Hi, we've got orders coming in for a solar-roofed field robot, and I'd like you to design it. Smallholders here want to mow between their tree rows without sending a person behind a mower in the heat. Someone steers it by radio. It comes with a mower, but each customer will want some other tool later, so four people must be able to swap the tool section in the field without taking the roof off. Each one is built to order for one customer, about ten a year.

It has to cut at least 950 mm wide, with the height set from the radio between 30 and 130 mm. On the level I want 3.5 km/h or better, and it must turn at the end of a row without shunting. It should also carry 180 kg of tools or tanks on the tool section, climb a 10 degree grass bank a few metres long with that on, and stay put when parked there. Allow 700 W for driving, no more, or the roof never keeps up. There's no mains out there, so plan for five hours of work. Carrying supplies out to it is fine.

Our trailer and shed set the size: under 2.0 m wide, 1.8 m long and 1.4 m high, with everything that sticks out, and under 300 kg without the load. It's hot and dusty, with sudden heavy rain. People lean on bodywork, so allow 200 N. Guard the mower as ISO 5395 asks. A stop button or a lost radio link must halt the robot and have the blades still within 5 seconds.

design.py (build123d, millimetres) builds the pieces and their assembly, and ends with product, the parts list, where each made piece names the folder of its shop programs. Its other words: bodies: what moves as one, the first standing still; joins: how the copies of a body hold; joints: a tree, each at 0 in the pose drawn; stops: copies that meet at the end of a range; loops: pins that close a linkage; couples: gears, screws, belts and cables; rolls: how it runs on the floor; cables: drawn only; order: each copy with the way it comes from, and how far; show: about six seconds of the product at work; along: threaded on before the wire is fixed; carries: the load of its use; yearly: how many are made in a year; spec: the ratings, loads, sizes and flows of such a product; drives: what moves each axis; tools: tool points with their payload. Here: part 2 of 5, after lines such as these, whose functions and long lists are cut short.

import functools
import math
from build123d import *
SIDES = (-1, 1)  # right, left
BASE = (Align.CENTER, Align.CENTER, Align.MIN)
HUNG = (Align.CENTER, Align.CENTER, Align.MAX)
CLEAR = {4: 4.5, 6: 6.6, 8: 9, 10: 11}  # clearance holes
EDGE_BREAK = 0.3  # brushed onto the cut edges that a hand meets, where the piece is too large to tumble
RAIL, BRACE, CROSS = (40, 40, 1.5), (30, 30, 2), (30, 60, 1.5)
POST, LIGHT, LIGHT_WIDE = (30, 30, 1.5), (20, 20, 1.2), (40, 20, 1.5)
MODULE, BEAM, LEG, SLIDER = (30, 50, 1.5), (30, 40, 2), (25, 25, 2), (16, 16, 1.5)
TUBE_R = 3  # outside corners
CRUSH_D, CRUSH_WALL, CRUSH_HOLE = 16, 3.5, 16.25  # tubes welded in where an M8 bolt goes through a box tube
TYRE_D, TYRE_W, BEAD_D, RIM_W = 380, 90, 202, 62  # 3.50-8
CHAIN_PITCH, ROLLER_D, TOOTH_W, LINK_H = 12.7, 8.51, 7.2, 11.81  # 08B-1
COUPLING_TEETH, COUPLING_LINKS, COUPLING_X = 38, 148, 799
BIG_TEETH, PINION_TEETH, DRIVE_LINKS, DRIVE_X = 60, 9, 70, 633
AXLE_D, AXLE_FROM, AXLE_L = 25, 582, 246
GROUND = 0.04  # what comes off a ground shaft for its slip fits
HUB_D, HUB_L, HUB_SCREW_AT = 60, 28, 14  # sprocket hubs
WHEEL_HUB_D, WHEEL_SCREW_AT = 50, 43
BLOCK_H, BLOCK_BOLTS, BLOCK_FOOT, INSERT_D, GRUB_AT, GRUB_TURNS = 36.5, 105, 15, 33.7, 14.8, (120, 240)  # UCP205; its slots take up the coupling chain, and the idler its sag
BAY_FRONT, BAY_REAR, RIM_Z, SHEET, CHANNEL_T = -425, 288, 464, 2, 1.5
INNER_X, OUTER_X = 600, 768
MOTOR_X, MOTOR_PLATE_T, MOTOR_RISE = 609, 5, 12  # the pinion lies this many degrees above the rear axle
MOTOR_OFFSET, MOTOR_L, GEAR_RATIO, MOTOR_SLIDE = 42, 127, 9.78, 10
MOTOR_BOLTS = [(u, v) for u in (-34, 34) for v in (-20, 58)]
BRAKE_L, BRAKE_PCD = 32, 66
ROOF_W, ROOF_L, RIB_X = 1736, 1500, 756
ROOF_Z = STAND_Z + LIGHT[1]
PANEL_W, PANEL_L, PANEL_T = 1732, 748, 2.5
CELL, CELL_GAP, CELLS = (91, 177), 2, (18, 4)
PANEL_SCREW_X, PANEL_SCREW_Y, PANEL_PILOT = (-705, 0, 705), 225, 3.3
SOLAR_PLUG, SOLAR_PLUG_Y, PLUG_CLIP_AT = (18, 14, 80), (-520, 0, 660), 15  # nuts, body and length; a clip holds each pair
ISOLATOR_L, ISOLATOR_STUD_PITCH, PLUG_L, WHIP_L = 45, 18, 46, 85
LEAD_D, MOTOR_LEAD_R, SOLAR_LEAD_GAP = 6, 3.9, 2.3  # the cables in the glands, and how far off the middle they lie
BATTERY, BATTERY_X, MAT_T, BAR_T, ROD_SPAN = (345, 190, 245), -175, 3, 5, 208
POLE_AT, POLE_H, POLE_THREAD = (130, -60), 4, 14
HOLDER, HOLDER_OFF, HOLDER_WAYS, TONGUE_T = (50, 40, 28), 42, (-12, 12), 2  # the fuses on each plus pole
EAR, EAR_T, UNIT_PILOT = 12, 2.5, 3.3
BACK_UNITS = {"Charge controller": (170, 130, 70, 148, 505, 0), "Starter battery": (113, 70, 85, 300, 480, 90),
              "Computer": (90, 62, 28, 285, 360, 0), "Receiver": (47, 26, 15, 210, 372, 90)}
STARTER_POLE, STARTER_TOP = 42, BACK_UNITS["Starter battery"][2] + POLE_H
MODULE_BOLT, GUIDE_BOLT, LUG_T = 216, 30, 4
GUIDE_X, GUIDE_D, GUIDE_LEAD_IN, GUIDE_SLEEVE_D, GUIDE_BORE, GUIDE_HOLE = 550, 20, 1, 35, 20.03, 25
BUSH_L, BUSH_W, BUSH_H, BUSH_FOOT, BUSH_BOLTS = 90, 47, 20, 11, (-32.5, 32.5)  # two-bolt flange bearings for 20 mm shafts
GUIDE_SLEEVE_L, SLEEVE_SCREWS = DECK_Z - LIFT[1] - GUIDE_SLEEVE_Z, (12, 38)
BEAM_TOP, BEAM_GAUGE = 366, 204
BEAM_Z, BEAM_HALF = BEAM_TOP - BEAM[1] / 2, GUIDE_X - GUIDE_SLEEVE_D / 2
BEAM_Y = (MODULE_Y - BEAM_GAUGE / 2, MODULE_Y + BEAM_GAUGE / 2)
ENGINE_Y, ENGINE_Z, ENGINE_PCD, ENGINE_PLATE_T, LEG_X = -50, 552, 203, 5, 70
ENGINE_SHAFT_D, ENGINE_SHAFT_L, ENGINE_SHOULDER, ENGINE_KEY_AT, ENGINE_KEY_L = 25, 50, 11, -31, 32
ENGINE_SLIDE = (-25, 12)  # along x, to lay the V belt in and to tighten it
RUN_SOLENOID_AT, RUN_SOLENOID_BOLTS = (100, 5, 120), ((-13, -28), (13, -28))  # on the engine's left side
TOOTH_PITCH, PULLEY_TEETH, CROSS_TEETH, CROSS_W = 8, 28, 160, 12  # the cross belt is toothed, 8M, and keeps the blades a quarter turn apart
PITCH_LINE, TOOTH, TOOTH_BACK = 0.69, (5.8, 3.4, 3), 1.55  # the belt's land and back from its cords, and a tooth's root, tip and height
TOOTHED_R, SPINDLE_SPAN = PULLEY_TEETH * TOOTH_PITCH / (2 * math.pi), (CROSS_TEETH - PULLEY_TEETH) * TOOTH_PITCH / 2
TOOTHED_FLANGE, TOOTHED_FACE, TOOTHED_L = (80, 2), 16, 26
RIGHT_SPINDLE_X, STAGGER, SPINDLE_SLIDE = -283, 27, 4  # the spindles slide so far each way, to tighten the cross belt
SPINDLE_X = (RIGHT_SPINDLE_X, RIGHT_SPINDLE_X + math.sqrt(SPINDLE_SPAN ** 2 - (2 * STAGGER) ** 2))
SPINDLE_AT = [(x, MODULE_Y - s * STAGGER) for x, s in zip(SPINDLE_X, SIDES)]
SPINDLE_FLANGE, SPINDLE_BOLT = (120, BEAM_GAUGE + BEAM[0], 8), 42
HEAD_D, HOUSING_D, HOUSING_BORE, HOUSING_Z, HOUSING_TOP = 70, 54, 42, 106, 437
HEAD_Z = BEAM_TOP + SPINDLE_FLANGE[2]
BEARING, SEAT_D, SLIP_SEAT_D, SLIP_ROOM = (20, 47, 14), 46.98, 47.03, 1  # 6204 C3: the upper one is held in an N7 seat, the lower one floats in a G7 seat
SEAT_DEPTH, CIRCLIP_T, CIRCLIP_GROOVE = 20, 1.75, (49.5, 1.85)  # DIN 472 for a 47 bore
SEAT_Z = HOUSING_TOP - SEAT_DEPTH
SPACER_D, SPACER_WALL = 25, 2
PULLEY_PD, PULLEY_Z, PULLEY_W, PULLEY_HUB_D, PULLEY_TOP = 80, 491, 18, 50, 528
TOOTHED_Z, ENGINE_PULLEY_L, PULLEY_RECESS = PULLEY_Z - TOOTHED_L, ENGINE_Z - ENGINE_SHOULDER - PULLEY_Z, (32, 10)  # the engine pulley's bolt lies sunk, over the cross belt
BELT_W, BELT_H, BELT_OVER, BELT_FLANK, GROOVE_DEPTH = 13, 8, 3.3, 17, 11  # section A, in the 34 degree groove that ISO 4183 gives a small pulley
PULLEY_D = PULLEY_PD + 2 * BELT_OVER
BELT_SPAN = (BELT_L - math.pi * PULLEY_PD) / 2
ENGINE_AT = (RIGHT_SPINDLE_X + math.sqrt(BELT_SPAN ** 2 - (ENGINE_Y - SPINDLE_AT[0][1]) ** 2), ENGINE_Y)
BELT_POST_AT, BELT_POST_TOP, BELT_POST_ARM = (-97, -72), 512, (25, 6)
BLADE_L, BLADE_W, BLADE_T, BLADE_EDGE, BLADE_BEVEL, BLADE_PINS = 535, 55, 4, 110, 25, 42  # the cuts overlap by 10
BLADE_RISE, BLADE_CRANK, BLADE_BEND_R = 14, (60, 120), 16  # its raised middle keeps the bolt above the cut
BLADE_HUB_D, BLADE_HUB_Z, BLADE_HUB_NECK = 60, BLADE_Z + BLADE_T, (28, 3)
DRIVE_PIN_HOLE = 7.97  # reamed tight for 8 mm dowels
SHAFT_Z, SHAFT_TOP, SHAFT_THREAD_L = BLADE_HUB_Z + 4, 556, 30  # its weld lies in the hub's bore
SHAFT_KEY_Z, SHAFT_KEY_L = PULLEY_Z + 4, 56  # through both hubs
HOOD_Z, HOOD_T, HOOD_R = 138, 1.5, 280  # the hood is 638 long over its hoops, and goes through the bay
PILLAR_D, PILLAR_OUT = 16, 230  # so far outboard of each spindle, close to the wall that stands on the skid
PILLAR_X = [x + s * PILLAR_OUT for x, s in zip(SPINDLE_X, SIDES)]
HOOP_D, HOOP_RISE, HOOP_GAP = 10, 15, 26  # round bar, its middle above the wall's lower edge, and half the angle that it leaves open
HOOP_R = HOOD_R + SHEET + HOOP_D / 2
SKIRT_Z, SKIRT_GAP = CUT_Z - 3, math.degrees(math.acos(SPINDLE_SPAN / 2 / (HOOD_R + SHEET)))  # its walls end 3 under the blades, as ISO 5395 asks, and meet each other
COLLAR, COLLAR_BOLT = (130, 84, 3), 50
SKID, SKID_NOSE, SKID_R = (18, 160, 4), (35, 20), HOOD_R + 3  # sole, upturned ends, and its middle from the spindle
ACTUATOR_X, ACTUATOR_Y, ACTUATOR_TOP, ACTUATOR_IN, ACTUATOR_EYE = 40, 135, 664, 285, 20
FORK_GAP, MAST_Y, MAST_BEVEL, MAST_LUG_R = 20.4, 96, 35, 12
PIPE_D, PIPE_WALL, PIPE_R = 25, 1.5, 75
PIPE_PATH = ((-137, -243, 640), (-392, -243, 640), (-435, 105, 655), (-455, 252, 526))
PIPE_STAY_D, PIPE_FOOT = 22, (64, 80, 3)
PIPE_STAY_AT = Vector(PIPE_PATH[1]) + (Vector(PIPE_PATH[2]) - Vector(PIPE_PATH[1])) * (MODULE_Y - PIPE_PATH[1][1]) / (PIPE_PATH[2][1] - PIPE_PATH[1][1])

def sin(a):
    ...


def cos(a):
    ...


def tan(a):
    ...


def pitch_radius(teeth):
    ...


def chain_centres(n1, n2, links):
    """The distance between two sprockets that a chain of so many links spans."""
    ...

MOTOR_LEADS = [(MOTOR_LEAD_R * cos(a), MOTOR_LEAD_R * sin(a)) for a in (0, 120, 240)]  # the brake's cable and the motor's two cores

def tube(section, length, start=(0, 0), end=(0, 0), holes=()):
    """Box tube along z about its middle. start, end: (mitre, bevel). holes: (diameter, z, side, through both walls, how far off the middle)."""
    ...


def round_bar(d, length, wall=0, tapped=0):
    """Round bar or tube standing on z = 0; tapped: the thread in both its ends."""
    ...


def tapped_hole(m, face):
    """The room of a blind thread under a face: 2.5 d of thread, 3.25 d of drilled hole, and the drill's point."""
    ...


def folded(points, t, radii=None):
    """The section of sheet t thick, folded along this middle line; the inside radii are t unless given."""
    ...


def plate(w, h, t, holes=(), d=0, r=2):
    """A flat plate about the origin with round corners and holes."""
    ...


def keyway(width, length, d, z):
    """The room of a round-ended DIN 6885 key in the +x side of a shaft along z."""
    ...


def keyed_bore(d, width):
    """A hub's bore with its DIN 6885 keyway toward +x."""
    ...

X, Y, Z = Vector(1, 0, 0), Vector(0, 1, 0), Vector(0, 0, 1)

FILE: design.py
def make_guide_bracket():
    """Carries the upper bush, and its underside stops the carriage; y points inward from the module's side tube."""
    reach, half = INNER_X - MODULE[0] / 2 - GUIDE_X, LUG_T / 2
    with BuildPart() as bracket:
        with BuildSketch(Plane.YZ):
            add(folded([(reach + 25, half), (half, half), (half, MODULE[1] - 6)], LUG_T))
        extrude(amount=BUSH_L / 2, both=True)
        with Locations((0, reach, LUG_T)):
            Hole(GUIDE_HOLE / 2, LUG_T)
            with Locations(*[(x, 0) for x in BUSH_BOLTS]):
                Hole(CLEAR[8] / 2, LUG_T)
        with BuildSketch(Plane.XZ):
            with Locations(*[(s * GUIDE_BOLT, MODULE[1] / 2) for s in SIDES]):
                Circle(CLEAR[8] / 2)
        extrude(amount=-LUG_T, mode=Mode.SUBTRACT)
    return bracket.part


def make_carriage_beam():
    places = [x + s * SPINDLE_BOLT for x in SPINDLE_X for s in SIDES] + PILLAR_X
    return tube(BEAM, 2 * BEAM_HALF, holes=[(CRUSH_HOLE, x, (0, 1, 0), True) for x in places])


def make_carriage_end():
    return tube(BEAM, BEAM_GAUGE - BEAM[0])


PIPE_FOOT_BOLTS = [s * (PIPE_FOOT[1] / 2 - 12) for s in SIDES]


def make_carriage_rung():
    return tube(BEAM, BEAM_GAUGE - BEAM[0], holes=[(CRUSH_HOLE, y, (0, 1, 0), True) for y in PIPE_FOOT_BOLTS])


def make_guide_sleeve():
    """Two M8 set screws hold its rod."""
    with BuildPart() as sleeve:
        Cylinder(GUIDE_SLEEVE_D / 2, GUIDE_SLEEVE_L, align=BASE)
        Hole(GUIDE_BORE / 2)
        with Locations(*[Plane((0, 0, z), z_dir=X) for z in SLEEVE_SCREWS]):
            Cylinder(8 / 2, GUIDE_SLEEVE_D, align=BASE, mode=Mode.SUBTRACT)
    return sleeve.part


def make_engine_leg():
    return tube(LEG, ENGINE_Z - ENGINE_PLATE_T - BEAM_TOP)


ENGINE_BOLTS = [(ENGINE_PCD / 2 * cos(a), ENGINE_PCD / 2 * sin(a)) for a in (90, 210, 330)]


def make_engine_plate():
    """Three slots on the 203 mm circle of vertical-shaft engines."""
    front, rear = BEAM_Y[0] - ENGINE_AT[1] - 17, MAST_Y - BRACE[1] / 2 - ENGINE_AT[1]
    with BuildPart() as top:
        with BuildSketch() as outline:
            Polygon((-88, front), (88, front), (116, -66), (116, -36), (85, 20), (85, 92), (55, rear), (-55, rear), (-85, 92), (-85, 20), (-128, -36), (-128, -66), align=None)
            fillet(outline.vertices(), 8)
            Circle(55, mode=Mode.SUBTRACT)
            with Locations(*[(x + sum(ENGINE_SLIDE) / 2, y) for x, y in ENGINE_BOLTS]):
                SlotCenterToCenter(ENGINE_SLIDE[1] - ENGINE_SLIDE[0], CLEAR[8], mode=Mode.SUBTRACT)
        extrude(amount=ENGINE_PLATE_T)
    return top.part


MAST_ARM_L = MAST_Y - BRACE[1] / 2 - BEAM_Y[1] - BEAM[0] / 2
MAST_Z = BEAM_Z - BRACE[1] / 2


def make_mast_arm():
    return tube(BRACE, MAST_ARM_L)


MAST_L = ACTUATOR_TOP + MAST_LUG_R - BRACE[1] / 2 * tan(MAST_BEVEL) - MAST_Z


def make_mast():
    """Its top slopes under the fuel tank."""
    return tube(BRACE, MAST_L, end=(0, MAST_BEVEL))


def make_mast_lug():
    """Drawn about the pin, x to the rear."""
    face, r = MAST_Y + BRACE[1] / 2 - ACTUATOR_Y, MAST_LUG_R
    with BuildPart() as lug:
        with BuildSketch() as outline:
            Polygon((face, -r), (r, -r), (r, r), (face, r), align=None)
            fillet(outline.vertices().group_by(Axis.X)[-1], 8)
            Circle(6.3 / 2, mode=Mode.SUBTRACT)
        extrude(amount=LUG_T)
    return lug.part


def make_spindle_flange():
    """Drawn about the spindle. Its slots tighten the cross belt."""
    with BuildPart() as flange:
        with BuildSketch():
            with Locations((0, -STAGGER)):
                RectangleRounded(*SPINDLE_FLANGE[:2], 8)
                with GridLocations(2 * SPINDLE_BOLT, BEAM_GAUGE, 2, 2):
                    SlotCenterToCenter(2 * SPINDLE_SLIDE, CLEAR[8], mode=Mode.SUBTRACT)
            Circle(HOUSING_D / 2 + 0.15, mode=Mode.SUBTRACT)
        extrude(amount=SPINDLE_FLANGE[2])
    return flange.part


def make_spindle_housing():
    """Seats for two 6204 bearings: a shoulder and a circlip locate the upper one, and the lower one floats."""
    length = HOUSING_TOP - HOUSING_Z
    with BuildPart() as housing:
        Cylinder(HOUSING_D / 2, length, align=BASE)
        with Locations((0, 0, length)):
            Cylinder(HEAD_D / 2, HOUSING_TOP - HEAD_Z, align=HUNG)
            CounterBoreHole(HOUSING_BORE / 2, SEAT_D / 2, SEAT_DEPTH, length)
        with Locations((0, 0, length - SEAT_DEPTH + BEARING[2])):
            Cylinder(CIRCLIP_GROOVE[0] / 2, CIRCLIP_GROOVE[1], align=BASE, mode=Mode.SUBTRACT)
        Cylinder(SLIP_SEAT_D / 2, BEARING[2] + SLIP_ROOM, align=BASE, mode=Mode.SUBTRACT)
        ends = housing.edges().filter_by(GeomType.CIRCLE).group_by(Axis.Z)
        chamfer(ends[0] + ends[-1], 0.5)
    return housing.part


def make_spindle_shaft():
    """M16 at the top for the pulley's nut, M10 in the foot for the blade's bolt."""
    length = SHAFT_TOP - SHAFT_Z
    with BuildPart() as shaft:
        Cylinder((BEARING[0] - GROUND) / 2, length - SHAFT_THREAD_L, align=BASE)
        Cylinder(16 / 2, length, align=BASE)
        rims = shaft.edges().filter_by(GeomType.CIRCLE)
        chamfer(rims.filter_by(lambda e: e.radius > 9), 0.5)
        chamfer(shaft.edges().filter_by(GeomType.CIRCLE).sort_by(Axis.Z)[-1], 1.3)
        add(tapped_hole(10, Plane.YX), mode=Mode.SUBTRACT)
        add(keyway(6, SHAFT_KEY_L, BEARING[0], SHAFT_KEY_Z - SHAFT_Z), mode=Mode.SUBTRACT)
    return shaft.part


def make_bearing_spacer():
    return round_bar(SPACER_D, SEAT_Z - HOUSING_Z - BEARING[2], SPACER_WALL)


def make_pulley_spacer():
    return round_bar(SPACER_D, TOOTHED_Z - SEAT_Z - BEARING[2], SPACER_WALL)


def pulley(bore, key, length):
    """A groove for an A belt, and a hub on top."""
    floor = BELT_W / 2 - GROOVE_DEPTH * tan(BELT_FLANK)
    with BuildPart() as wheel:
        Cylinder(PULLEY_D / 2, PULLEY_W, align=BASE)
        Cylinder(PULLEY_HUB_D / 2, length, align=BASE)
        ends = wheel.edges().filter_by(GeomType.CIRCLE)
        chamfer(ends.filter_by(lambda e: e.radius > PULLEY_PD / 2) + ends.group_by(Axis.Z)[-1], 0.5)
        with BuildSketch(Plane.XZ):
            with Locations((PULLEY_D / 2, PULLEY_W / 2)):
                Polygon((0, -BELT_W / 2), (0, BELT_W / 2), (-GROOVE_DEPTH, floor), (-GROOVE_DEPTH, -floor), align=None)
        revolve(axis=Axis.Z, mode=Mode.SUBTRACT)
        with BuildSketch():
            add(keyed_bore(bore, key))
        extrude(amount=length, mode=Mode.SUBTRACT)
    return wheel.part


def make_spindle_pulley():
    return pulley(BEARING[0], 6, PULLEY_TOP - PULLEY_Z)


def make_engine_pulley():
    with BuildPart() as wheel:
        add(pulley(ENGINE_SHAFT_D, 8, ENGINE_PULLEY_L))
        Cylinder(PULLEY_RECESS[0] / 2, PULLEY_RECESS[1], align=BASE, mode=Mode.SUBTRACT)
    return wheel.part


def make_pulley_collar():
    """Takes the V pulley's place on the left spindle."""
    with BuildPart() as collar:
        Cylinder(PULLEY_HUB_D / 2, PULLEY_TOP - PULLEY_Z, align=BASE)
        chamfer(collar.edges().filter_by(GeomType.CIRCLE), 0.5)
        with BuildSketch():
            add(keyed_bore(BEARING[0], 6))
        extrude(amount=PULLEY_TOP - PULLEY_Z, mode=Mode.SUBTRACT)
    return collar.part


def make_belt_post_arm():
    """Drawn about the post; its tail lies on the front beam."""
    (wide, thick), reach = BELT_POST_ARM, BELT_POST_AT[1] - BEAM_Y[0] + BEAM[0] / 2 - TUBE_R
    with BuildPart() as arm:
        with BuildSketch():
            Circle(wide / 2)
            Rectangle(wide, reach, align=(Align.CENTER, Align.MAX))
            Circle(CLEAR[8] / 2, mode=Mode.SUBTRACT)
        extrude(amount=thick)
    return arm.part


def make_belt_post():
    """Stands inside the V belt, and keeps its slack run from whipping."""
    with BuildPart() as post:
        Cylinder(PILLAR_D / 2, BELT_POST_TOP - BEAM_TOP - BELT_POST_ARM[1], align=BASE)
        add(tapped_hole(8, Plane.YX), mode=Mode.SUBTRACT)
    return post.part


def make_blade_hub():
    """Welded to the shaft. Its neck bears on the inner ring, and its rim keeps grass off the seal."""
    length = HOUSING_Z - BLADE_HUB_Z
    with BuildPart() as hub:
        Cylinder(BLADE_HUB_D / 2, length - BLADE_HUB_NECK[1], align=BASE)
        chamfer(hub.edges().filter_by(GeomType.CIRCLE), 0.5)
        Cylinder(BLADE_HUB_NECK[0] / 2, length, align=BASE)
        with BuildSketch():
            Circle(BEARING[0] / 2)
            with Locations(*[(0, s * BLADE_PINS / 2) for s in SIDES]):
                Circle(DRIVE_PIN_HOLE / 2)
        extrude(amount=length, mode=Mode.SUBTRACT)
    return hub.part


def make_blade():
    """Cranked; it turns clockwise seen from above, and the leading edge of each end is ground."""
    (near, far), low = BLADE_CRANK, BLADE_T / 2
    half = [(near, low + BLADE_RISE), (far, low), (BLADE_L / 2 + 1, low)]
    with BuildPart() as blade:
        with BuildSketch(Plane.XZ):
            add(folded([(-x, z) for x, z in half[::-1]] + half, BLADE_T, [BLADE_BEND_R] * 4))
        extrude(amount=BLADE_W / 2, both=True)
        with BuildSketch():
            Circle(BLADE_L / 2)
            Circle(10.3 / 2, mode=Mode.SUBTRACT)
            with Locations(*[(s * BLADE_PINS / 2, 0) for s in SIDES]):
                Circle(8.3 / 2, mode=Mode.SUBTRACT)
        extrude(amount=2 * BLADE_RISE, both=True, mode=Mode.INTERSECT)
        for s in SIDES:
            with BuildSketch(Plane((s * BLADE_L / 2, 0, 0), x_dir=(0, s, 0), z_dir=(s, 0, 0))):
                Polygon((-BLADE_W / 2, 0), (BLADE_T / tan(BLADE_BEVEL) - BLADE_W / 2, BLADE_T), (-BLADE_W / 2, BLADE_T), align=None)
            extrude(amount=-BLADE_EDGE, mode=Mode.SUBTRACT)
    return blade.part


PILLARS = [(x, y) for x in PILLAR_X for y in BEAM_Y]
COLLAR_BOLTS = [(x + s * COLLAR_BOLT, y) for x, y in SPINDLE_AT for s in SIDES]


def make_hood_pillar():
    return round_bar(PILLAR_D, BEAM_TOP - BEAM[1] - HOOD_Z, tapped=8)


def make_blade_hood():
    """The top of a mulching deck that is closed all round."""
    with BuildPart() as hood:
        with BuildSketch():
            with Locations(*SPINDLE_AT):
                Circle(HOOD_R + SHEET)
                Circle(BLADE_HUB_D / 2 + SPINDLE_SLIDE + 2, mode=Mode.SUBTRACT)
            with Locations(*PILLARS, *COLLAR_BOLTS):
                Circle(CLEAR[8] / 2, mode=Mode.SUBTRACT)
        extrude(amount=-HOOD_T)
    return hood.part


def make_hood_wall():
    """Rolled round a blade, and open toward the other one at +x."""
    with BuildPart() as wall:
        with BuildSketch(Plane.XZ.rotated((0, 0, SKIRT_GAP))) as section:
            with Locations((HOOD_R, 0)):
                Rectangle(SHEET, HOOD_Z - HOOD_T - SKIRT_Z, align=(Align.MIN, Align.MIN))
            chamfer(section.vertices().group_by(Axis.Y)[0], EDGE_BREAK)  # its top and its ends are welded
        revolve(axis=Axis.Z, revolution_arc=360 - 2 * SKIRT_GAP)
    return wall.part


def make_hood_hoop():
    """Stitch welded round a hood wall, so that a stump or a bank doesn't push the wall into the blade."""
    with BuildPart() as hoop:
        with BuildSketch(Plane.XZ.rotated((0, 0, HOOP_GAP))):
            with Locations((HOOP_R, 0)):
                Circle(HOOP_D / 2)
        revolve(axis=Axis.Z, revolution_arc=360 - 2 * HOOP_GAP)
    return hoop.part


def make_hood_skid():
    """Meets a hump before the blade does, and lifts the carriage; its top lies on z = 0."""
    (wide, sole, thick), (run, rise) = SKID, SKID_NOSE
    half = [(sole / 2, -thick / 2), (sole / 2 + run, rise - thick / 2)]
    with BuildPart() as skid:
        with BuildSketch(Plane.YZ):
            add(folded([(-y, z) for y, z in half[::-1]] + half, thick))
        extrude(amount=wide / 2, both=True)
    return skid.part


def make_hood_collar():
    """Welded round a spindle housing: it keeps the hood from swaying on its pillars, and centred on the blade."""
    with BuildPart() as collar:
        with BuildSketch():
            RectangleRounded(*COLLAR[:2], 25)
            Circle(HOUSING_D / 2 + 0.15, mode=Mode.SUBTRACT)
            with Locations(*[(s * COLLAR_BOLT, 0) for s in SIDES]):
                SlotCenterToCenter(2 * SPINDLE_SLIDE, CLEAR[8], mode=Mode.SUBTRACT)
        extrude(amount=COLLAR[2])
    return collar.part


def make_exhaust_pipe():
    with BuildPart() as pipe:
        with BuildLine():
            add(bent_path([Vector(p) - PIPE_PATH[0] for p in PIPE_PATH], PIPE_R))
        with BuildSketch(Plane.YZ):
            Circle(PIPE_D / 2)
            Circle(PIPE_D / 2 - PIPE_WALL, mode=Mode.SUBTRACT)
        sweep()
    return pipe.part


def bent_path(corners, r):
    """Straights and arcs of radius r through corners that needn't lie in one plane."""
    corners = [Vector(c) for c in corners]
    here, edges = corners[0], []
    for a, b, c in zip(corners, corners[1:], corners[2:]):
        come, go = (b - a).normalized(), (c - b).normalized()
        cut = r * tan(come.get_angle(go) / 2)
        edges += [Edge.make_line(here, b - come * cut), Edge.make_tangent_arc(b - come * cut, come, b + go * cut)]
        here = b + go * cut
    return Wire([*edges, Edge.make_line(here, corners[-1])])


def make_exhaust_stay():
    return round_bar(PIPE_STAY_D, round(PIPE_STAY_AT.Z - PIPE_D / 2 - BEAM_TOP - PIPE_FOOT[2] - 0.5, 1), PIPE_WALL)


def make_exhaust_foot():
    """Its slots let the pipe follow the engine."""
    with BuildPart() as foot:
        with BuildSketch():
            with Locations((-sum(ENGINE_SLIDE) / 2, 0)):
                RectangleRounded(*PIPE_FOOT[:2], 4)
                with Locations(*[(0, y) for y in PIPE_FOOT_BOLTS]):
                    SlotCenterToCenter(ENGINE_SLIDE[1] - ENGINE_SLIDE[0], CLEAR[8], mode=Mode.SUBTRACT)
        extrude(amount=PIPE_FOOT[2])
    return foot.part


# ---------------------------------------------------------------- bought: running gear

def make_tyre():
    r, mid, blocks, deep = TYRE_W / 2, (TYRE_D - TYRE_W) / 2, 32, 4
    with BuildPart() as tyre:
        with BuildSketch(Plane.XZ):
            with Locations((mid, 0)):
                Circle(r)
            with Locations((BEAD_D / 2 + 10, 0)):
                Rectangle(20, RIM_W)
            with Locations((mid, 0)):
                Circle(r - 9, mode=Mode.SUBTRACT)
                for lean in (-50, -17, 17, 50):  # grooves round the tread
                    with Locations((r * cos(lean), r * sin(lean))):
                        Rectangle(2 * deep, 3.5, rotation=lean, mode=Mode.SUBTRACT)
            with Locations((BEAD_D / 2, 0)):
                Rectangle(40, RIM_W - 26, mode=Mode.SUBTRACT)  # open between the beads
                Rectangle(10, TYRE_W, align=(Align.MAX, Align.CENTER), mode=Mode.SUBTRACT)
            with Locations(*[(BEAD_D / 2, s * (RIM_W / 2 + 10)) for s in SIDES]):
                Rectangle(24, 20, mode=Mode.SUBTRACT)  # room for the rim's flanges
        revolve(axis=Axis.Z)
        rows = ((0, 0.5), (-35, 0), (35, 0), (-62, 0.5), (62, 0.5))  # lean and stagger of the cross grooves
        with Locations(*[Rot(0, 0, (k + stagger) * 360 / blocks) * Pos(mid, 0, 0) * Rot(0, -lean, 0) * Pos(r, 0, 0) * Rot(18, 0, 0) for lean, stagger in rows for k in range(blocks)]):
            Box(2 * deep + 1, 4.5, 27, mode=Mode.SUBTRACT)
    return tyre.part


def make_rim():
    """8 inch rim with five spokes and a keyed hub; +z is outward."""
    bead, half = BEAD_D / 2, RIM_W / 2
    with BuildPart() as rim:
        with BuildSketch(Plane.XZ):
            Polygon((bead - 7, 0), (bead - 4, half + 4), (bead + 11, half + 4), (bead + 11, half), (bead, half), (bead, -half), (bead + 11, -half), (bead + 11, -half - 4), (bead - 4, -half - 4), align=None)
        revolve(axis=Axis.Z)
        with Locations((0, 0, -half - 4)):
            Cylinder(WHEEL_HUB_D / 2, half + 10 + WHEEL_SCREW_AT, align=BASE)
        with BuildSketch():
            with PolarLocations(bead / 2 + 8, 5, 36):
                Rectangle(bead - 22, 20)
        extrude(amount=12, both=True)
        with BuildSketch():
            add(keyed_bore(AXLE_D, 8))
        extrude(amount=TYRE_W, both=True, mode=Mode.SUBTRACT)
        with Locations(*[Plane((0, 0, WHEEL_SCREW_AT), z_dir=way) for way in (X, Y)]):
            Cylinder(3, WHEEL_HUB_D / 2 + 1, align=BASE, mode=Mode.SUBTRACT)
    return rim.part


BALL_ROW = (46, 8)


def make_pillow_block():
    """UCP205 with its insert's outer ring: the foot on z = 0, the shaft along y."""
    hub = 34.5
    with BuildPart() as housing:
        with BuildSketch():
            RectangleRounded(140, 38, 11)
            with Locations(*[(s * BLOCK_BOLTS / 2, 0) for s in SIDES]):
                SlotOverall(18, 13, mode=Mode.SUBTRACT)
        extrude(amount=BLOCK_FOOT)
        with BuildSketch(Plane.XZ):
            with Locations((0, BLOCK_H)):
                Circle(hub)
            Polygon((-38.5, 7), (38.5, 7), (hub, BLOCK_H), (-hub, BLOCK_H), align=None)
        extrude(amount=13.5, both=True)
        with Locations(Pos(0, 0, BLOCK_H) * Rot(0, 20, 0)):  # grease nipple
            Cylinder(3.5, hub + 3, align=BASE)
            Cylinder(2.2, hub + 7, align=BASE)
        with Locations(Plane((0, 0, BLOCK_H), z_dir=Y)):
            Cylinder(INSERT_D / 2 + 0.05, 40, mode=Mode.SUBTRACT)
            Cylinder(BALL_ROW[0] / 2 + 0.05, BALL_ROW[1] + 0.1, mode=Mode.SUBTRACT)
        with Locations(*[Plane((0, s * 13.5, BLOCK_H), z_dir=Y) for s in SIDES]):
            Cylinder(24, 10, mode=Mode.SUBTRACT)  # the seals lie deep
    return housing.part


def make_pillow_insert():
    """The inner ring, tapped for its two grub screws at the long end, +z."""
    with BuildPart() as ring:
        with Locations((0, 0, -14.3)):
            Cylinder(INSERT_D / 2, 34.1, align=BASE)
        chamfer(ring.edges().filter_by(GeomType.CIRCLE), 0.6)
        Cylinder(BALL_ROW[0] / 2, BALL_ROW[1])  # the balls
        Hole(AXLE_D / 2)
        with Locations(*[Plane((0, 0, GRUB_AT), z_dir=(cos(a), sin(a), 0)) for a in GRUB_TURNS]):
            Cylinder(3, INSERT_D, align=BASE, mode=Mode.SUBTRACT)
    return ring.part


def toothed(teeth):
    """An 08B-1 plate wheel about z = 0, with a gap toward +x."""
    p, seat, flank = pitch_radius(teeth), 0.505 * ROLLER_D, 0.12 * ROLLER_D * (teeth + 2)
    tips, t = p + 0.21 * CHAIN_PITCH, 70 - 45 / teeth
    end, centre = Vector(p - seat * cos(t), seat * sin(t)), Vector(p - (seat + flank) * cos(t), (seat + flank) * sin(t))
    r = min(tips + 0.3, centre.length + 0.98 * flank)
    turn = math.atan2(centre.Y, centre.X) - math.acos((centre.length ** 2 + r ** 2 - flank ** 2) / (2 * centre.length * r))
    tip = Vector(r * math.cos(turn), r * math.sin(turn))
    on = centre + ((end + tip) / 2 - centre).normalized() * flank
    with BuildSketch() as gap:
        with BuildLine():
            ThreePointArc(end, (p - seat, 0), (end.X, -end.Y))
            ThreePointArc((end.X, -end.Y), (on.X, -on.Y), (tip.X, -tip.Y))
            Polyline((tip.X, -tip.Y), (r + 1, -tip.Y), (r + 1, tip.Y), tip)
            ThreePointArc(tip, on, end)
        make_face()
    with BuildPart() as wheel:
        with BuildSketch():
            Circle(tips)
            with PolarLocations(0, teeth):
                add(gap.sketch, mode=Mode.SUBTRACT)
        extrude(amount=TOOTH_W / 2, both=True)
    return wheel.part


def sprocket(teeth):
    with BuildPart() as wheel:
        add(toothed(teeth))
        with Locations((0, 0, -TOOTH_W / 2)):
            Cylinder(HUB_D / 2, HUB_L, align=BASE)
        with BuildSketch():
            add(keyed_bore(AXLE_D, 8))
        extrude(amount=HUB_L, both=True, mode=Mode.SUBTRACT)
        with Locations(*[Plane((0, 0, HUB_SCREW_AT), z_dir=way) for way in (X, Y)]):
            Cylinder(3, HUB_D / 2 + 1, align=BASE, mode=Mode.SUBTRACT)
    return wheel.part


def make_coupling_sprocket():
    return sprocket(COUPLING_TEETH)


def make_drive_sprocket():
    return sprocket(BIG_TEETH)


def chain_pins(n1, n2, links, gap_at):
    """The pins of a chain round sprocket 1 at the origin and sprocket 2 on +x; sprocket 1 has a gap at gap_at degrees."""
    r1, r2, c = pitch_radius(n1), pitch_radius(n2), chain_centres(n1, n2, links)
    a = math.degrees(math.asin((r1 - r2) / c))
    run, wrap = c * cos(a) / CHAIN_PITCH, n2 * (0.5 - a / 180)
    first, pins = (90 - a - gap_at) * n1 / 360 % 1, []
    for s in (first + k for k in range(links)):
        if s < run:
            pins.append(Vector(r1 * sin(a), r1 * cos(a)) + Vector(cos(a), -sin(a)) * s * CHAIN_PITCH)
        elif s < run + wrap:
            pins.append(Vector(c, 0) + Vector(0, r2).rotate(Axis.Z, -a - (s - run) * 360 / n2))
        elif s < 2 * run + wrap:
            pins.append(Vector(c + r2 * sin(a), -r2 * cos(a)) - Vector(cos(a), sin(a)) * (s - run - wrap) * CHAIN_PITCH)
        else:
            pins.append(Vector(0, -r1).rotate(Axis.Z, a - (s - 2 * run - wrap) * 360 / n1))
    return pins


COUPLING_PINS = chain_pins(COUPLING_TEETH, COUPLING_TEETH, COUPLING_LINKS, 90)

DRIVE_PINS = chain_pins(BIG_TEETH, PINION_TEETH, DRIVE_LINKS, 90 - MOTOR_RISE)


def chain_link(outer):
    """A link of 08B-1 chain: outer plates with pins, or inner plates with rollers."""
    inside, outside = (11.4, 14.5) if outer else (7.75, 11.3)
    with BuildPart() as link:
        with BuildSketch(*[Plane.XY.offset(s * (inside + outside) / 4) for s in SIDES]):
            SlotCenterToCenter(CHAIN_PITCH, LINK_H)
        extrude(amount=(outside - inside) / 4, both=True)
        with Locations(*[(s * CHAIN_PITCH / 2, 0) for s in SIDES]):
            if outer:
                Cylinder(4.45 / 2, 17)
            else:
                Cylinder(ROLLER_D / 2, inside)
                Hole(4.6 / 2)
    return link.part.solid()


def chain(pins):
    pair = chain_link(False), chain_link(True)
    places = [Location((p + q) / 2, (0, 0, math.degrees(math.atan2(q.Y - p.Y, q.X - p.X)))) for p, q in zip(pins, pins[1:] + pins[:1])]
    return Part(Compound([pair[k % 2].moved(place) for k, place in enumerate(places)]).wrapped)


ARMATURE, ARMATURE_Z = (56, 50), -75


def make_gearmotor():
    """The flange lies on z = 0 with the output on the z axis; the motor lies behind it, toward +y."""
    gearhead = 34
    with BuildPart() as case:
        with BuildSketch():
            Circle(46)
            with Locations((0, MOTOR_OFFSET)):
                Circle(52)
            Polygon((-46, 0), (46, 0), (52, MOTOR_OFFSET), (-52, MOTOR_OFFSET), align=None)
        extrude(amount=-gearhead)
        with Locations((0, MOTOR_OFFSET, 0)):
            Cylinder(101 / 2, MOTOR_L, align=HUNG)
        chamfer(case.edges().group_by(Axis.Z)[0], 3)
        with Locations((0, MOTOR_OFFSET, -8)):
            Cylinder(5.05, MOTOR_L, align=HUNG, mode=Mode.SUBTRACT)
        with Locations((0, MOTOR_OFFSET, ARMATURE_Z)):
            Cylinder(ARMATURE[0] / 2 + 0.5, ARMATURE[1] + 0.2, mode=Mode.SUBTRACT)
        with Locations((0, 0, -gearhead + 6)):
            Cylinder(6.05, gearhead, align=BASE, mode=Mode.SUBTRACT)
        with Locations((0, 0, -20)):
            Cylinder(36.5, 11, mode=Mode.SUBTRACT)
        with Locations(*MOTOR_BOLTS):
            Cylinder(3, 13, align=HUNG, mode=Mode.SUBTRACT)
        with Locations((0, MOTOR_OFFSET, -MOTOR_L)):
            with PolarLocations(BRAKE_PCD / 2, 3, 90):
                Cylinder(2, 10, align=BASE, mode=Mode.SUBTRACT)
    return case.part


def make_gearmotor_output():
    with BuildPart() as output:
        with Locations((0, 0, DRIVE_X - MOTOR_X)):
            add(toothed(PINION_TEETH))
        with Locations((0, 0, -27.5)):
            Cylinder(6, DRIVE_X - MOTOR_X + 36, align=BASE)
        with Locations((0, 0, -20)):
            Cylinder(36, 10.8)
    return output.part


def make_gearmotor_rotor():
    with BuildPart() as rotor:
        with Locations((0, 0, -8.1)):
            Cylinder(5, MOTOR_L + 8, align=HUNG)
        with Locations((0, 0, ARMATURE_Z)):
            Cylinder(ARMATURE[0] / 2, ARMATURE[1])
        add(keyway(3, 10, 10, -MOTOR_L - 7), mode=Mode.SUBTRACT)
    return rotor.part


def make_brake():
    """Coil body, armature plate and three sleeves, standing on the motor's steel end shield. Its lever frees the wheels for pushing."""
    with BuildPart() as body:
        with Locations((0, 0, 5.6)):
            Cylinder(38, BRAKE_L - 5.6, align=BASE)
        with Locations(Plane((0, -30, BRAKE_L - 10), z_dir=-Y)):
            Cylinder(3, 50, align=BASE)
            with Locations((0, 0, 50)):
                Cylinder(8, 16)
        with PolarLocations(BRAKE_PCD / 2, 3, 90):
            Cylinder(3.5, 6, align=BASE)
            Hole(4.3 / 2)
        Hole(9.5)
    return body.part


def make_brake_disc():
    with BuildPart() as disc:
        with Locations((0, 0, 0.05)):
            Cylinder(28.5, 5.5, align=BASE)
            Cylinder(9, 14, align=BASE)
        with BuildSketch():
            add(keyed_bore(10.02, 3))
        extrude(amount=15, mode=Mode.SUBTRACT)
    return disc.part


# ---------------------------------------------------------------- bought: engine, belts, actuator

SHROUD_ROWS = ((148, 110, -124, 80), (165, 112, -125, 83), (188, 110, -123, 81), (212, 101, -108, 70), (236, 88, -78, 56), (252, 73, -52, 44))  # z, rear radius, nose centre, nose radius


@functools.cache
def shroud_body():
    with BuildPart() as shroud:
        for z, rear, centre, nose in SHROUD_ROWS:
            lean = math.degrees(math.asin((rear - nose) / -centre))
            a, b = (rear * cos(lean), -rear * sin(lean)), (nose * cos(lean), centre - nose * sin(lean))
            with BuildSketch(Plane.XY.offset(z)):
                with BuildLine():
                    ThreePointArc(a, (0, rear), (-a[0], a[1]))
                    Line((-a[0], a[1]), (-b[0], b[1]))
                    ThreePointArc((-b[0], b[1]), (0, centre - nose), b)
                    Line(b, a)
                make_face()
        loft()
    return shroud.part


def make_engine_shroud():
    with BuildPart() as shroud:
        add(shroud_body())
        with Locations(*[Pos(s * (96 - 2.1 * k), -8 - 9.5 * k, 224 - 0.6 * k) * Rot(0, -s * 32, 0) for s in SIDES for k in range(12)]):
            Box(20, 4.5, 30, mode=Mode.SUBTRACT)  # louvres
        with BuildSketch(Plane.XZ.offset(80)):  # air guide over the air cleaner
            Polygon((70, 160), (94, 160), (148, 190), (148, 198), (70, 198), align=None)
        extrude(amount=45)
        with BuildSketch(Plane((0, -136, 238), x_dir=X, z_dir=(0, -sin(26), cos(26)))):  # badge pad
            Ellipse(36, 29)
        extrude(amount=-16)
        with BuildSketch(Plane.XY.offset(SHROUD_ROWS[-1][0])):  # air grille
            for k in range(13):
                with Locations(*[(s * (28 - 0.9 * abs(k - 4)), 44 - 9.5 * k) for s in SIDES]):
                    Rectangle(46 - 1.8 * abs(k - 4), 4)
        extrude(amount=-3, mode=Mode.SUBTRACT)
    return shroud.part


def make_engine_block():
    """The base lies on z = 0 about the crankshaft, and the cylinder points to -y."""
    top = SHROUD_ROWS[0][0]
    with BuildPart() as block:
        Cylinder(113, 24, align=BASE)
        with Locations((0, 0, 24)):
            Cone(104, 92, 40, align=BASE)
        Cylinder(90, top, align=BASE)
        with Locations((0, 0, 24)):
            with PolarLocations(99, 16):
                Box(22, 4, 30, align=BASE)  # ribs
        with Locations((0, -135, 100)):
            Box(76, 150, 76)
        with Locations(*[(0, -100 - 9 * k, 98) for k in range(9)]):
            Box(124, 3, 96)  # cooling fins
        with Locations((0, -197, 100)):
            Box(116, 40, 96)  # head
        with Locations(Plane((-48, -217, 128), z_dir=-Y)):
            Cylinder(7, 30, align=BASE)  # spark plug
        with Locations((79, -185, 92)):
            Box(42, 44, 46)  # carburettor
        with Locations(Pos(58, 88, 12) * Rot(0, 0, -33)):  # oil filler
            Box(22, 60, 20)
            with Locations((0, 20, 0)):
                Cylinder(8, 50, align=BASE)
        with Locations(Pos(RUN_SOLENOID_AT)):
            with Locations((-15, 0, -9)):
                Box(30, 50, 56)  # pad for the run solenoid
            with Locations((-5, -53, 0)):
                Box(66, 4, 14)  # the flywheel brake's lever
            with Locations(*[Plane((0, y, z), z_dir=X) for y, z in RUN_SOLENOID_BOLTS]):
                Cylinder(3, 14, align=HUNG, mode=Mode.SUBTRACT)
        with Locations((0, 0, -1)):
            Cylinder(ENGINE_SHAFT_D / 2 + 0.05, 121, align=BASE, mode=Mode.SUBTRACT)
        with Locations((0, 0, 60)):
            Cylinder(40.5, 21, mode=Mode.SUBTRACT)
        with Locations(*ENGINE_BOLTS):
            Cylinder(4, 20, align=BASE, mode=Mode.SUBTRACT)
    return block.part


def make_engine_crankshaft():
    with BuildPart() as shaft:
        with Locations((0, 0, -ENGINE_SHAFT_L)):
            Cylinder((ENGINE_SHAFT_D - 0.02) / 2, ENGINE_SHAFT_L + 118, align=BASE)
        chamfer(shaft.edges().group_by(Axis.Z)[0], 0.5)
        with Locations((0, 0, -ENGINE_SHOULDER)):
            Cylinder(16, ENGINE_SHOULDER - 1, align=BASE)  # the pulley's shoulder
        with Locations((0, 0, 60)):
            Cylinder(40, 20.8)
        add(keyway(8, ENGINE_KEY_L, ENGINE_SHAFT_D, ENGINE_KEY_AT), mode=Mode.SUBTRACT)
        add(tapped_hole(10, Plane.YX.offset(ENGINE_SHAFT_L)), mode=Mode.SUBTRACT)
    return shaft.part


def make_engine_valve_cover():
    with BuildPart() as cover:
        with BuildSketch(Plane.XZ.offset(217)):
            with Locations((5, 101)):
                RectangleRounded(88, 90, 14)
        extrude(amount=5)
        with BuildSketch(Plane.XZ.offset(222)):
            with Locations((5, 101)):
                RectangleRounded(68, 72, 18)
        extrude(amount=18)
        fillet(cover.edges().group_by(Axis.Y)[0], 8)
        with BuildSketch(Plane.XZ.offset(222)):
            with Locations((5, 101)):
                with GridLocations(72, 74, 2, 2):
                    RegularPolygon(5.5, 6)
        extrude(amount=6)
        with BuildSketch(Plane.XZ.offset(240)):  # pressed ribs
            with Locations(*[(5 + s * 16, 101) for s in SIDES]):
                SlotOverall(44, 5, rotation=90)
        extrude(amount=1.5)
    return cover.part


def make_engine_tank():
    with BuildPart() as tank:
        with BuildSketch(Plane.XY.offset(118)):
            with Locations((20, 100)):
                RectangleRounded(205, 110, 45)
        extrude(amount=98)
        fillet(tank.edges().group_by(Axis.Z)[-1] + tank.edges().group_by(Axis.Z)[0], 12)
        with Locations((84, 116, 210)):
            Cylinder(15, 16, align=BASE)
        with BuildSketch(Plane.XY.offset(222)):  # filler cap
            with Locations((84, 116)):
                RegularPolygon(24, 8)
        extrude(amount=26)
        with Locations((84, 116, 248)):
            Cone(20, 10, 8, align=BASE)
        Cylinder(113, 300, align=BASE, mode=Mode.SUBTRACT)
        with Locations((0, 103, 133)):
            Box(60, 26, 26)  # its bracket
        with Locations(Plane((72, 150, 136), z_dir=Y)):  # fuel tap
            Cylinder(5, 22, align=BASE)
            with Locations((0, 0, 22)):
                Cylinder(11, 10, align=BASE)
        with Locations(Pos(-66, 98, 210) * Rot(0, 0, 35)):  # the recoil starter's guide and handle
            Box(26, 30, 34, align=BASE)
        with BuildSketch(Plane((-75, 117, 244), x_dir=(44, -18, 50), z_dir=(18, 44, 0))):
            SlotOverall(78, 17)
        extrude(amount=9, both=True)
    return tank.part


SILENCER = (65, 143, 112)
SILENCER_AT = (PIPE_PATH[0][0] - ENGINE_AT[0] + 2 + SILENCER[0] / 2, -156, 91)


def make_engine_silencer():
    x, y, z = SILENCER_AT
    port = Plane((x, PIPE_PATH[0][1] - ENGINE_AT[1], PIPE_PATH[0][2] - ENGINE_Z), z_dir=-X)
    with BuildPart() as guard:
        with Locations(SILENCER_AT):
            Box(*SILENCER)
        fillet(guard.edges(), 9)
        with Locations(*[(x + a * 9 + 4, y - SILENCER[1] / 2, z - 40 + 10 * k) for a in SIDES for k in range(9)]):
            Box(12, 6, 4, mode=Mode.SUBTRACT)  # vents
        with Locations((-80, -197, 100)):
            Box(44, 30, 40)  # exhaust port
        with Locations(port):
            Cylinder(PIPE_D / 2 - PIPE_WALL - 0.1, SILENCER[0] / 2 + 24, align=BASE)
            Cylinder(9, SILENCER[0] / 2 + 24, align=BASE, mode=Mode.SUBTRACT)
    return guard.part


def make_engine_air_cleaner():
    with BuildPart() as cleaner:
        with Locations((136, -135, 100)):
            Box(72, 125, 92)
        fillet(cleaner.edges(), 6)
        with BuildSketch(Plane.YZ.offset(170)):  # its lid
            with Locations((-135, 104)):
                RectangleRounded(140, 112, 16)
        extrude(amount=16)
        with Locations(*[(158, -135 + s * 36, 150) for s in SIDES]):
            Box(24, 20, 10)  # catches
    return cleaner.part


STARTER_SOLENOID, STARTER_TERMINALS = (-146, 54, 138), (-8, 8)


def make_engine_starter():
    with BuildPart() as starter:
        with Locations((-132, 18, 66)):
            Cylinder(25, 82, align=BASE)
        with Locations(STARTER_SOLENOID):
            Cylinder(18, 40, align=HUNG)
            with Locations(*[(0, y) for y in STARTER_TERMINALS]):
                Cylinder(3, 14, align=BASE)
        with Locations((-121, 52, -24)):
            Box(16, 44, 34, align=BASE)  # connector box
            with Locations((-4, -18, 0)):
                Box(8, 8, 92, align=BASE)
        with Locations((-104, 14, 120)):
            Box(40, 30, 30)
        Cylinder(90, 200, align=BASE, mode=Mode.SUBTRACT)
    return starter.part


def make_run_solenoid():
    """Its plate lies on z = 0. While it has current, its plunger holds the engine's brake lever off, toward -x; both stand as when running."""
    with BuildPart() as solenoid:
        with BuildSketch():
            with Locations((0, -9)):
                RectangleRounded(50, 56, 3)
            with Locations(*RUN_SOLENOID_BOLTS):
                Circle(CLEAR[6] / 2, mode=Mode.SUBTRACT)
        extrude(amount=3)
        with Locations(Plane((0, 0, 21), z_dir=-X)):
            Cylinder(19, 50)
            Cylinder(3, 51, align=BASE)
    return solenoid.part


def make_engine_belt():
    """Round the engine's pulley at the origin and the right spindle's on +x."""
    out, low = PULLEY_D / 2, BELT_W / 2 - BELT_H * tan(BELT_FLANK)
    with BuildPart() as belt:
        with BuildLine():
            Line((0, -out), (BELT_SPAN, -out))
            ThreePointArc((BELT_SPAN, -out), (BELT_SPAN + out, 0), (BELT_SPAN, out))
            Line((BELT_SPAN, out), (0, out))
            ThreePointArc((0, out), (-out, 0), (0, -out))
        with BuildSketch(Plane.YZ):
            Polygon((-out, -BELT_W / 2), (BELT_H - out, -low), (BELT_H - out, low), (-out, BELT_W / 2), align=None)
        sweep()
    return belt.part


def make_toothed_pulley():
    """Flanged, with its hub on top and a groove toward +x."""
    (flange_d, flange_t), (root, tip, high), lands = TOOTHED_FLANGE, TOOTH, TOOTHED_R - PITCH_LINE
    with BuildPart() as wheel:
        with BuildSketch(Plane.XY.offset(flange_t)):
            Circle(lands)
            with PolarLocations(lands, PULLEY_TEETH):
                Polygon((0.3, -root / 2 - 0.3), (0.3, root / 2 + 0.3), (-high - 0.4, tip / 2), (-high - 0.4, -tip / 2), align=None, mode=Mode.SUBTRACT)
        extrude(amount=TOOTHED_FACE)
        with Locations((0, 0, 0), (0, 0, flange_t + TOOTHED_FACE)):
            Cylinder(flange_d / 2, flange_t, align=BASE)
        Cylinder(PULLEY_HUB_D / 2, TOOTHED_L, align=BASE)
        with BuildSketch():
            add(keyed_bore(BEARING[0], 6))
        extrude(amount=TOOTHED_L, mode=Mode.SUBTRACT)
    return wheel.part


def on_cross_belt(along, inside):
    """A point so far along the belt's cords, and so far inside them."""
    far, along = divmod(along, CROSS_TEETH * TOOTH_PITCH / 2)
    turn = math.degrees(max(along - SPINDLE_SPAN, 0) / TOOTHED_R)
    point = Vector(min(along, SPINDLE_SPAN) - SPINDLE_SPAN / 2, 0) + Vector(sin(turn), cos(turn)) * (TOOTHED_R - inside)
    return -point if far % 2 else point


def make_cross_belt():
    """Drawn about the middle between the spindles."""
    root, tip, high = TOOTH
    tooth = ((-root / 2, 0), (-tip / 2, high), (tip / 2, high), (root / 2, 0))
    with BuildPart() as belt:
        with BuildSketch():
            SlotCenterToCenter(SPINDLE_SPAN, 2 * (TOOTHED_R + TOOTH_BACK))
            Polygon(*[on_cross_belt(k * TOOTH_PITCH + u, PITCH_LINE + v) for k in range(CROSS_TEETH) for u, v in tooth][::-1], align=None, mode=Mode.SUBTRACT)
        extrude(amount=CROSS_W / 2, both=True)
    return belt.part


def make_guide_bush():
    """A two-bolt flange with a spherical plain insert, which lines itself up with the rod."""
    with BuildPart() as bush:
        with BuildSketch():
            SlotOverall(BUSH_L, 25, rotation=90)
            Circle(BUSH_W / 2)
            with Locations(*[(0, y) for y in BUSH_BOLTS]):
                Circle(CLEAR[8] / 2, mode=Mode.SUBTRACT)
        extrude(amount=BUSH_FOOT)
        Cylinder(18, BUSH_H, align=BASE)
        Hole(GUIDE_D / 2 + 0.04)
    return bush.part


def make_actuator():
    """The rear pin lies along y at the origin, the rod points to +z, and the motor lies at -x."""
    low, end = 14, ACTUATOR_IN - 47
    with BuildPart() as housing:
        with BuildSketch(Plane.XY.offset(low)):
            with Locations((-19, 0)):
                SlotCenterToCenter(38, 44)
        extrude(amount=30)
        fillet(housing.edges().group_by(Axis.Z)[0] + housing.edges().group_by(Axis.Z)[-1], 2.5)
        Box(ACTUATOR_EYE, ACTUATOR_EYE, low + 1, align=BASE)
        with Locations(Plane.XZ):
            Cylinder(ACTUATOR_EYE / 2, ACTUATOR_EYE)
            Hole(6.4 / 2)
        with Locations((0, 0, low + 1)):
            Cylinder(16.5, end - low - 1, align=BASE)
        with Locations((0, 0, end)):
            Cylinder(18, 14, align=HUNG)
        with Locations((-38, 0, low + 1)):
            Cylinder(19, 87, align=BASE)
        with Locations((0, 0, 42)):
            Cylinder(ACTUATOR_EYE / 2 + 0.05, end, align=BASE, mode=Mode.SUBTRACT)
    return housing.part


def make_actuator_rod():
    with BuildPart() as rod:
        with Locations((0, 0, 10)):
            Cylinder(ACTUATOR_EYE / 2, ACTUATOR_IN - 34, align=HUNG)
        chamfer(rod.edges().group_by(Axis.Z)[-1], 2)
        with Locations(Plane.XZ):
            Hole(6.4 / 2)
    return rod.part


# ---------------------------------------------------------------- bought: electrics

END_HOLES = [(x, s * (ROOF_L / 4 - LIGHT[0] / 2)) for x in PANEL_SCREW_X for s in SIDES]
SIDE_HOLES = [(a * (ROOF_W - LIGHT[0]) / 2, b * PANEL_SCREW_Y) for a in SIDES for b in SIDES]
JUNCTION_X = PANEL_W / 2 - 15
LEAD_X, LEAD_Z = JUNCTION_X - 3, ROOF_Z + PANEL_T + SOLAR_PLUG[0] / 2


def make_panel_laminate():
    return plate(PANEL_W, PANEL_L, PANEL_T, END_HOLES + SIDE_HOLES, 5, r=10)


def make_panel_cells():
    with BuildPart() as cell:
        with BuildSketch() as outline:
            Rectangle(*CELL)
            chamfer(outline.vertices(), 4)
        extrude(amount=0.4)
    return Part(Compound([cell.part.solid().moved(place) for place in GridLocations(CELL[0] + CELL_GAP, CELL[1] + CELL_GAP, *CELLS).locations]).wrapped)


def make_junction_box():
    with BuildPart() as box:
        with BuildSketch(Plane.YZ):
            Polygon((-65, 0), (62, 0), (62, 16), (-48, 16), align=None)
        extrude(amount=14, both=True)
    return box.part


def make_solar_plug():
    """A mated pair of MC4 connectors, with a gland nut at each end."""
    d, body, length = SOLAR_PLUG
    with BuildPart() as pair:
        Cylinder(body / 2, length)
        with Locations(*[(0, 0, z) for z in (10 - length / 2, 0, length / 2 - 10)]):
            Cylinder(d / 2, 14)
        Hole(LEAD_D / 2)
    return pair.part


def make_plug_clip():
    """Its foot lies toward -y, and its jaws spring round the plug's body."""
    d, body, _ = SOLAR_PLUG
    with BuildPart() as clip:
        with BuildSketch():
            Circle(body / 2 + 1.2)
            with Locations((0, -d / 2)):
                Rectangle(d, 2, align=(Align.CENTER, Align.MIN))
            Circle(body / 2, mode=Mode.SUBTRACT)
            Rectangle(body - 1, d, align=(Align.CENTER, Align.MIN), mode=Mode.SUBTRACT)
        extrude(amount=7, both=True)
    return clip.part


def make_battery():
    with BuildPart() as battery:
        Box(*BATTERY, align=BASE)
        fillet(battery.edges().filter_by(Axis.Z), 8)
        with Locations(*[(s * POLE_AT[0], POLE_AT[1], BATTERY[2] + POLE_H) for s in SIDES]):
            Cylinder(10, POLE_H, align=HUNG)
            Cylinder(8 / 2, POLE_THREAD, align=HUNG, mode=Mode.SUBTRACT)  # M8
    return battery.part


def make_pole_fuse_holder():
    """Its tongue lies on the pole at z = 0, and its body, with the cover on, on the battery."""
    with BuildPart() as holder:
        with Locations((-HOLDER_OFF, 0, -POLE_H)):
            Box(*HOLDER, align=BASE)
        fillet(holder.edges().filter_by(Axis.Z), 4)
        with BuildSketch():
            SlotCenterPoint((-12, 0), (0, 0), 22)
            Circle(8.4 / 2, mode=Mode.SUBTRACT)
        extrude(amount=TONGUE_T)
    return holder.part


def make_pole_boot():
    """Grips the flange of a plus pole's bolt, and covers the tongue up to the fuses."""
    reach = HOLDER_OFF - HOLDER[0] / 2
    with BuildPart() as boot:
        for r, high, mode in ((14, 13, Mode.ADD), (11.2, TONGUE_T, Mode.SUBTRACT)):
            with BuildSketch(Plane.XY.offset(-POLE_H)):
                Circle(r)
                Rectangle(reach, 2 * r, align=(Align.MAX, Align.CENTER))
            extrude(amount=POLE_H + high, mode=mode)
        Cylinder(FLANGED[8][1] / 2, 11, align=BASE, mode=Mode.SUBTRACT)
    return boot.part


def electrical_unit(length, width, height, *place, fins=0, studs=0):
    """A cased unit with an ear at each end, standing on z = 0."""
    with BuildPart() as unit:
        Box(length, width, height, align=BASE)
        fillet(unit.edges().filter_by(Axis.Z), 3)
        with BuildSketch():
            RectangleRounded(length + 2 * EAR, min(width, 30) - 6, 4)
            with Locations(*[(s * (length + EAR) / 2, 0) for s in SIDES]):
                Circle(CLEAR[4] / 2, mode=Mode.SUBTRACT)
        extrude(amount=EAR_T)
        with Locations((0, 0, height)):
            if fins:
                with GridLocations((length - 20) / fins, 1, fins, 1):
                    Box(4, width, 12, mode=Mode.SUBTRACT)
            if studs:
                with GridLocations(length / studs, 1, studs, 1):
                    Cylinder(3, 10, align=BASE)
    return unit.part


def make_starter_battery():
    with BuildPart() as battery:
        add(electrical_unit(*BACK_UNITS["Starter battery"]))
        with Locations(*[(s * STARTER_POLE, 0, STARTER_TOP) for s in SIDES]):
            Cylinder(10, POLE_H, align=HUNG)
            Cylinder(8 / 2, POLE_THREAD, align=HUNG, mode=Mode.SUBTRACT)  # M8
    return battery.part


def threaded_fitting(thread, behind, collar, rise, nose, leads=()):
    """A gland, socket or button body: its collar sits on a panel at z = 0, and its thread goes through."""
    with BuildPart() as body:
        Cylinder(thread / 2, behind, align=HUNG)
        with BuildSketch():
            RegularPolygon(collar / 2, 6, major_radius=False)
        extrude(amount=5.5)
        Cylinder(nose / 2, rise, align=BASE)
        chamfer(body.edges().group_by(Axis.Z)[-1], 2)
        if leads:
            with Locations(*leads):
                Hole(LEAD_D / 2)
    return body.part


def make_motor_gland():
    return threaded_fitting(25, 9, 31, 27, 28, MOTOR_LEADS)


def make_solar_gland():
    return threaded_fitting(20, 9, 25, 27, 23, [(-s * SOLAR_LEAD_GAP, s * SOLAR_LEAD_GAP) for s in SIDES])


def make_module_socket():
    return threaded_fitting(40, 14, 50, 14, 40)


def make_module_plug():
    with BuildPart() as plug:
        Cylinder(24, 18, align=BASE)
        Cylinder(18, PLUG_L, align=BASE)
        chamfer(plug.edges().group_by(Axis.Z)[-1], 3)
        Cylinder(20.05, 8.5, align=BASE, mode=Mode.SUBTRACT)
    return plug.part


def make_isolator():
    """Its handle is outside the box, and its four studs inside."""
    with BuildPart() as switch:
        add(make_module_socket())
        Box(38, 12, 32, align=BASE)
        Cylinder(19, ISOLATOR_L, align=HUNG)
        with Locations((0, 0, -ISOLATOR_L)):
            with GridLocations(ISOLATOR_STUD_PITCH, ISOLATOR_STUD_PITCH, 2, 2):
                Cylinder(3, 10, align=HUNG)
    return switch.part


def make_antenna():
    """An elbow on a bulkhead thread; the whip points to +y, and rises past the lid."""
    with BuildPart() as antenna:
        add(threaded_fitting(12, 10, 17, 28, 13))
        with Locations(Plane((0, 0, 21), z_dir=Y)):
            Cone(5, 3.5, WHIP_L, align=BASE)
    return antenna.part


def make_stop_button():
    with BuildPart() as button:
        add(threaded_fitting(16, 10, 20, 14, 13))
        with Locations((0, 0, 12)):
            Cylinder(14, 12, align=BASE)
        fillet(button.edges().group_by(Axis.Z)[-1], 6)
        Box(10, 11, 30, align=HUNG)  # contact block
    return button.part


# ---------------------------------------------------------------- bought: hinges, bearings, fasteners

def hinge_half(size, pin):
    """Half a weld-on bullet hinge along z; the half with the pin lies below z = 0, on its brass ring."""
    d, length, pin_d = size
    way, reach = -1 if pin else 1, round(0.36 * length)
    with BuildPart() as half:
        with Locations((0, 0, way * (length / 4 + 0.01))):
            Cylinder(d / 2, length / 2 - 0.02)
        fillet(half.edges().filter_by(GeomType.CIRCLE).sort_by(lambda e: way * e.center().Z)[-1], 0.25 * d)
        if pin:
            Cylinder(pin_d / 2, 2 * reach)
            chamfer(half.edges().filter_by(GeomType.CIRCLE).sort_by(Axis.Z)[-1], 1)
        else:
            Cylinder(pin_d / 2 + 0.1, reach + 1, align=BASE, mode=Mode.SUBTRACT)
    return half.part


def ring(bore, outside, high):
    return round_bar(outside, high, (outside - bore) / 2)


def bearing_ring(inner):
    """A ring of a 6204; the balls are drawn as a bead on the inner one, in the outer one's race."""
    bore, outside, wide = BEARING
    shoulder, balls = 28.6, (40, 7)
    with BuildPart() as race:
        Cylinder((shoulder if inner else outside) / 2, wide, align=BASE)
        with Locations((0, 0, wide / 2)):
            if inner:
                Cylinder(balls[0] / 2, balls[1])
            else:
                Cylinder(balls[0] / 2 + 0.05, balls[1] + 0.1, mode=Mode.SUBTRACT)
        Hole(bore / 2 if inner else shoulder / 2 + 0.05)
    return race.part


def key(width, high, length):
    """DIN 6885 A: its length lies along x and its underside on z = 0."""
    with BuildPart() as bar:
        with BuildSketch():
            SlotOverall(length, width)
        extrude(amount=high)
        chamfer(bar.faces().sort_by(Axis.Z)[0].edges() + bar.faces().sort_by(Axis.Z)[-1].edges(), 0.3 if width > 5 else 0.2)
    return bar.part


FLANGED = {6: (10, 14.2, 6.6, 6), 8: (13, 18, 8.1, 8), 10: (15, 22.3, 9.2, 10)}  # DIN 6921 and 6923: flats, flange, head, nut


def nut(m, flats, high, flange=0):
    with BuildPart() as body:
        with BuildSketch():
            RegularPolygon(flats / 2, 6, major_radius=False)
        extrude(amount=high)
        if flange:
            Cylinder(flange / 2, m / 5, align=BASE)
        Hole(m / 2)
    return body.part


def lock_nut(m, flats, high, collar):
    """ISO 7040; its collar holds the nylon insert."""
    with BuildPart() as body:
        add(nut(m, flats, high))
        with Locations((0, 0, high)):
            Cone(0.47 * flats, 0.4 * flats, collar, align=BASE)
        Hole(m / 2)
    return body.part


def flange_nut(m):
    return nut(m, FLANGED[m][0], FLANGED[m][3], FLANGED[m][1])


def flange_bolt(m, length):
    flats, flange, head, _ = FLANGED[m]
    with BuildPart() as bolt:
        Cylinder(m / 2, length, align=HUNG)
        chamfer(bolt.edges().group_by(Axis.Z)[0], 0.6)
        Cylinder(flange / 2, m / 5, align=BASE)
        with BuildSketch():
            RegularPolygon(flats / 2, 6, major_radius=False)
        extrude(amount=head)
    return bolt.part


def screw(d, length, head_d, head_h, socket=0, dome=0, shoulder=(0, 0)):
    """A round-headed screw; the head, or the shoulder under it, bears on z = 0."""
    with BuildPart() as body:
        Cylinder(d / 2, length, align=HUNG)
        chamfer(body.edges().group_by(Axis.Z)[0], d / 10)
        if shoulder[1]:
            Cylinder(shoulder[0] / 2, shoulder[1], align=BASE)
        if head_h:
            with Locations((0, 0, shoulder[1])):
                Cylinder(head_d / 2, head_h, align=BASE)
        if dome:
            fillet(body.edges().group_by(Axis.Z)[-1], dome)
        if socket:
            with BuildSketch(Plane.XY.offset(shoulder[1] + head_h)):
                RegularPolygon(socket / 2, 6, major_radius=False)
            extrude(amount=-0.7 * socket, mode=Mode.SUBTRACT)
    return body.part
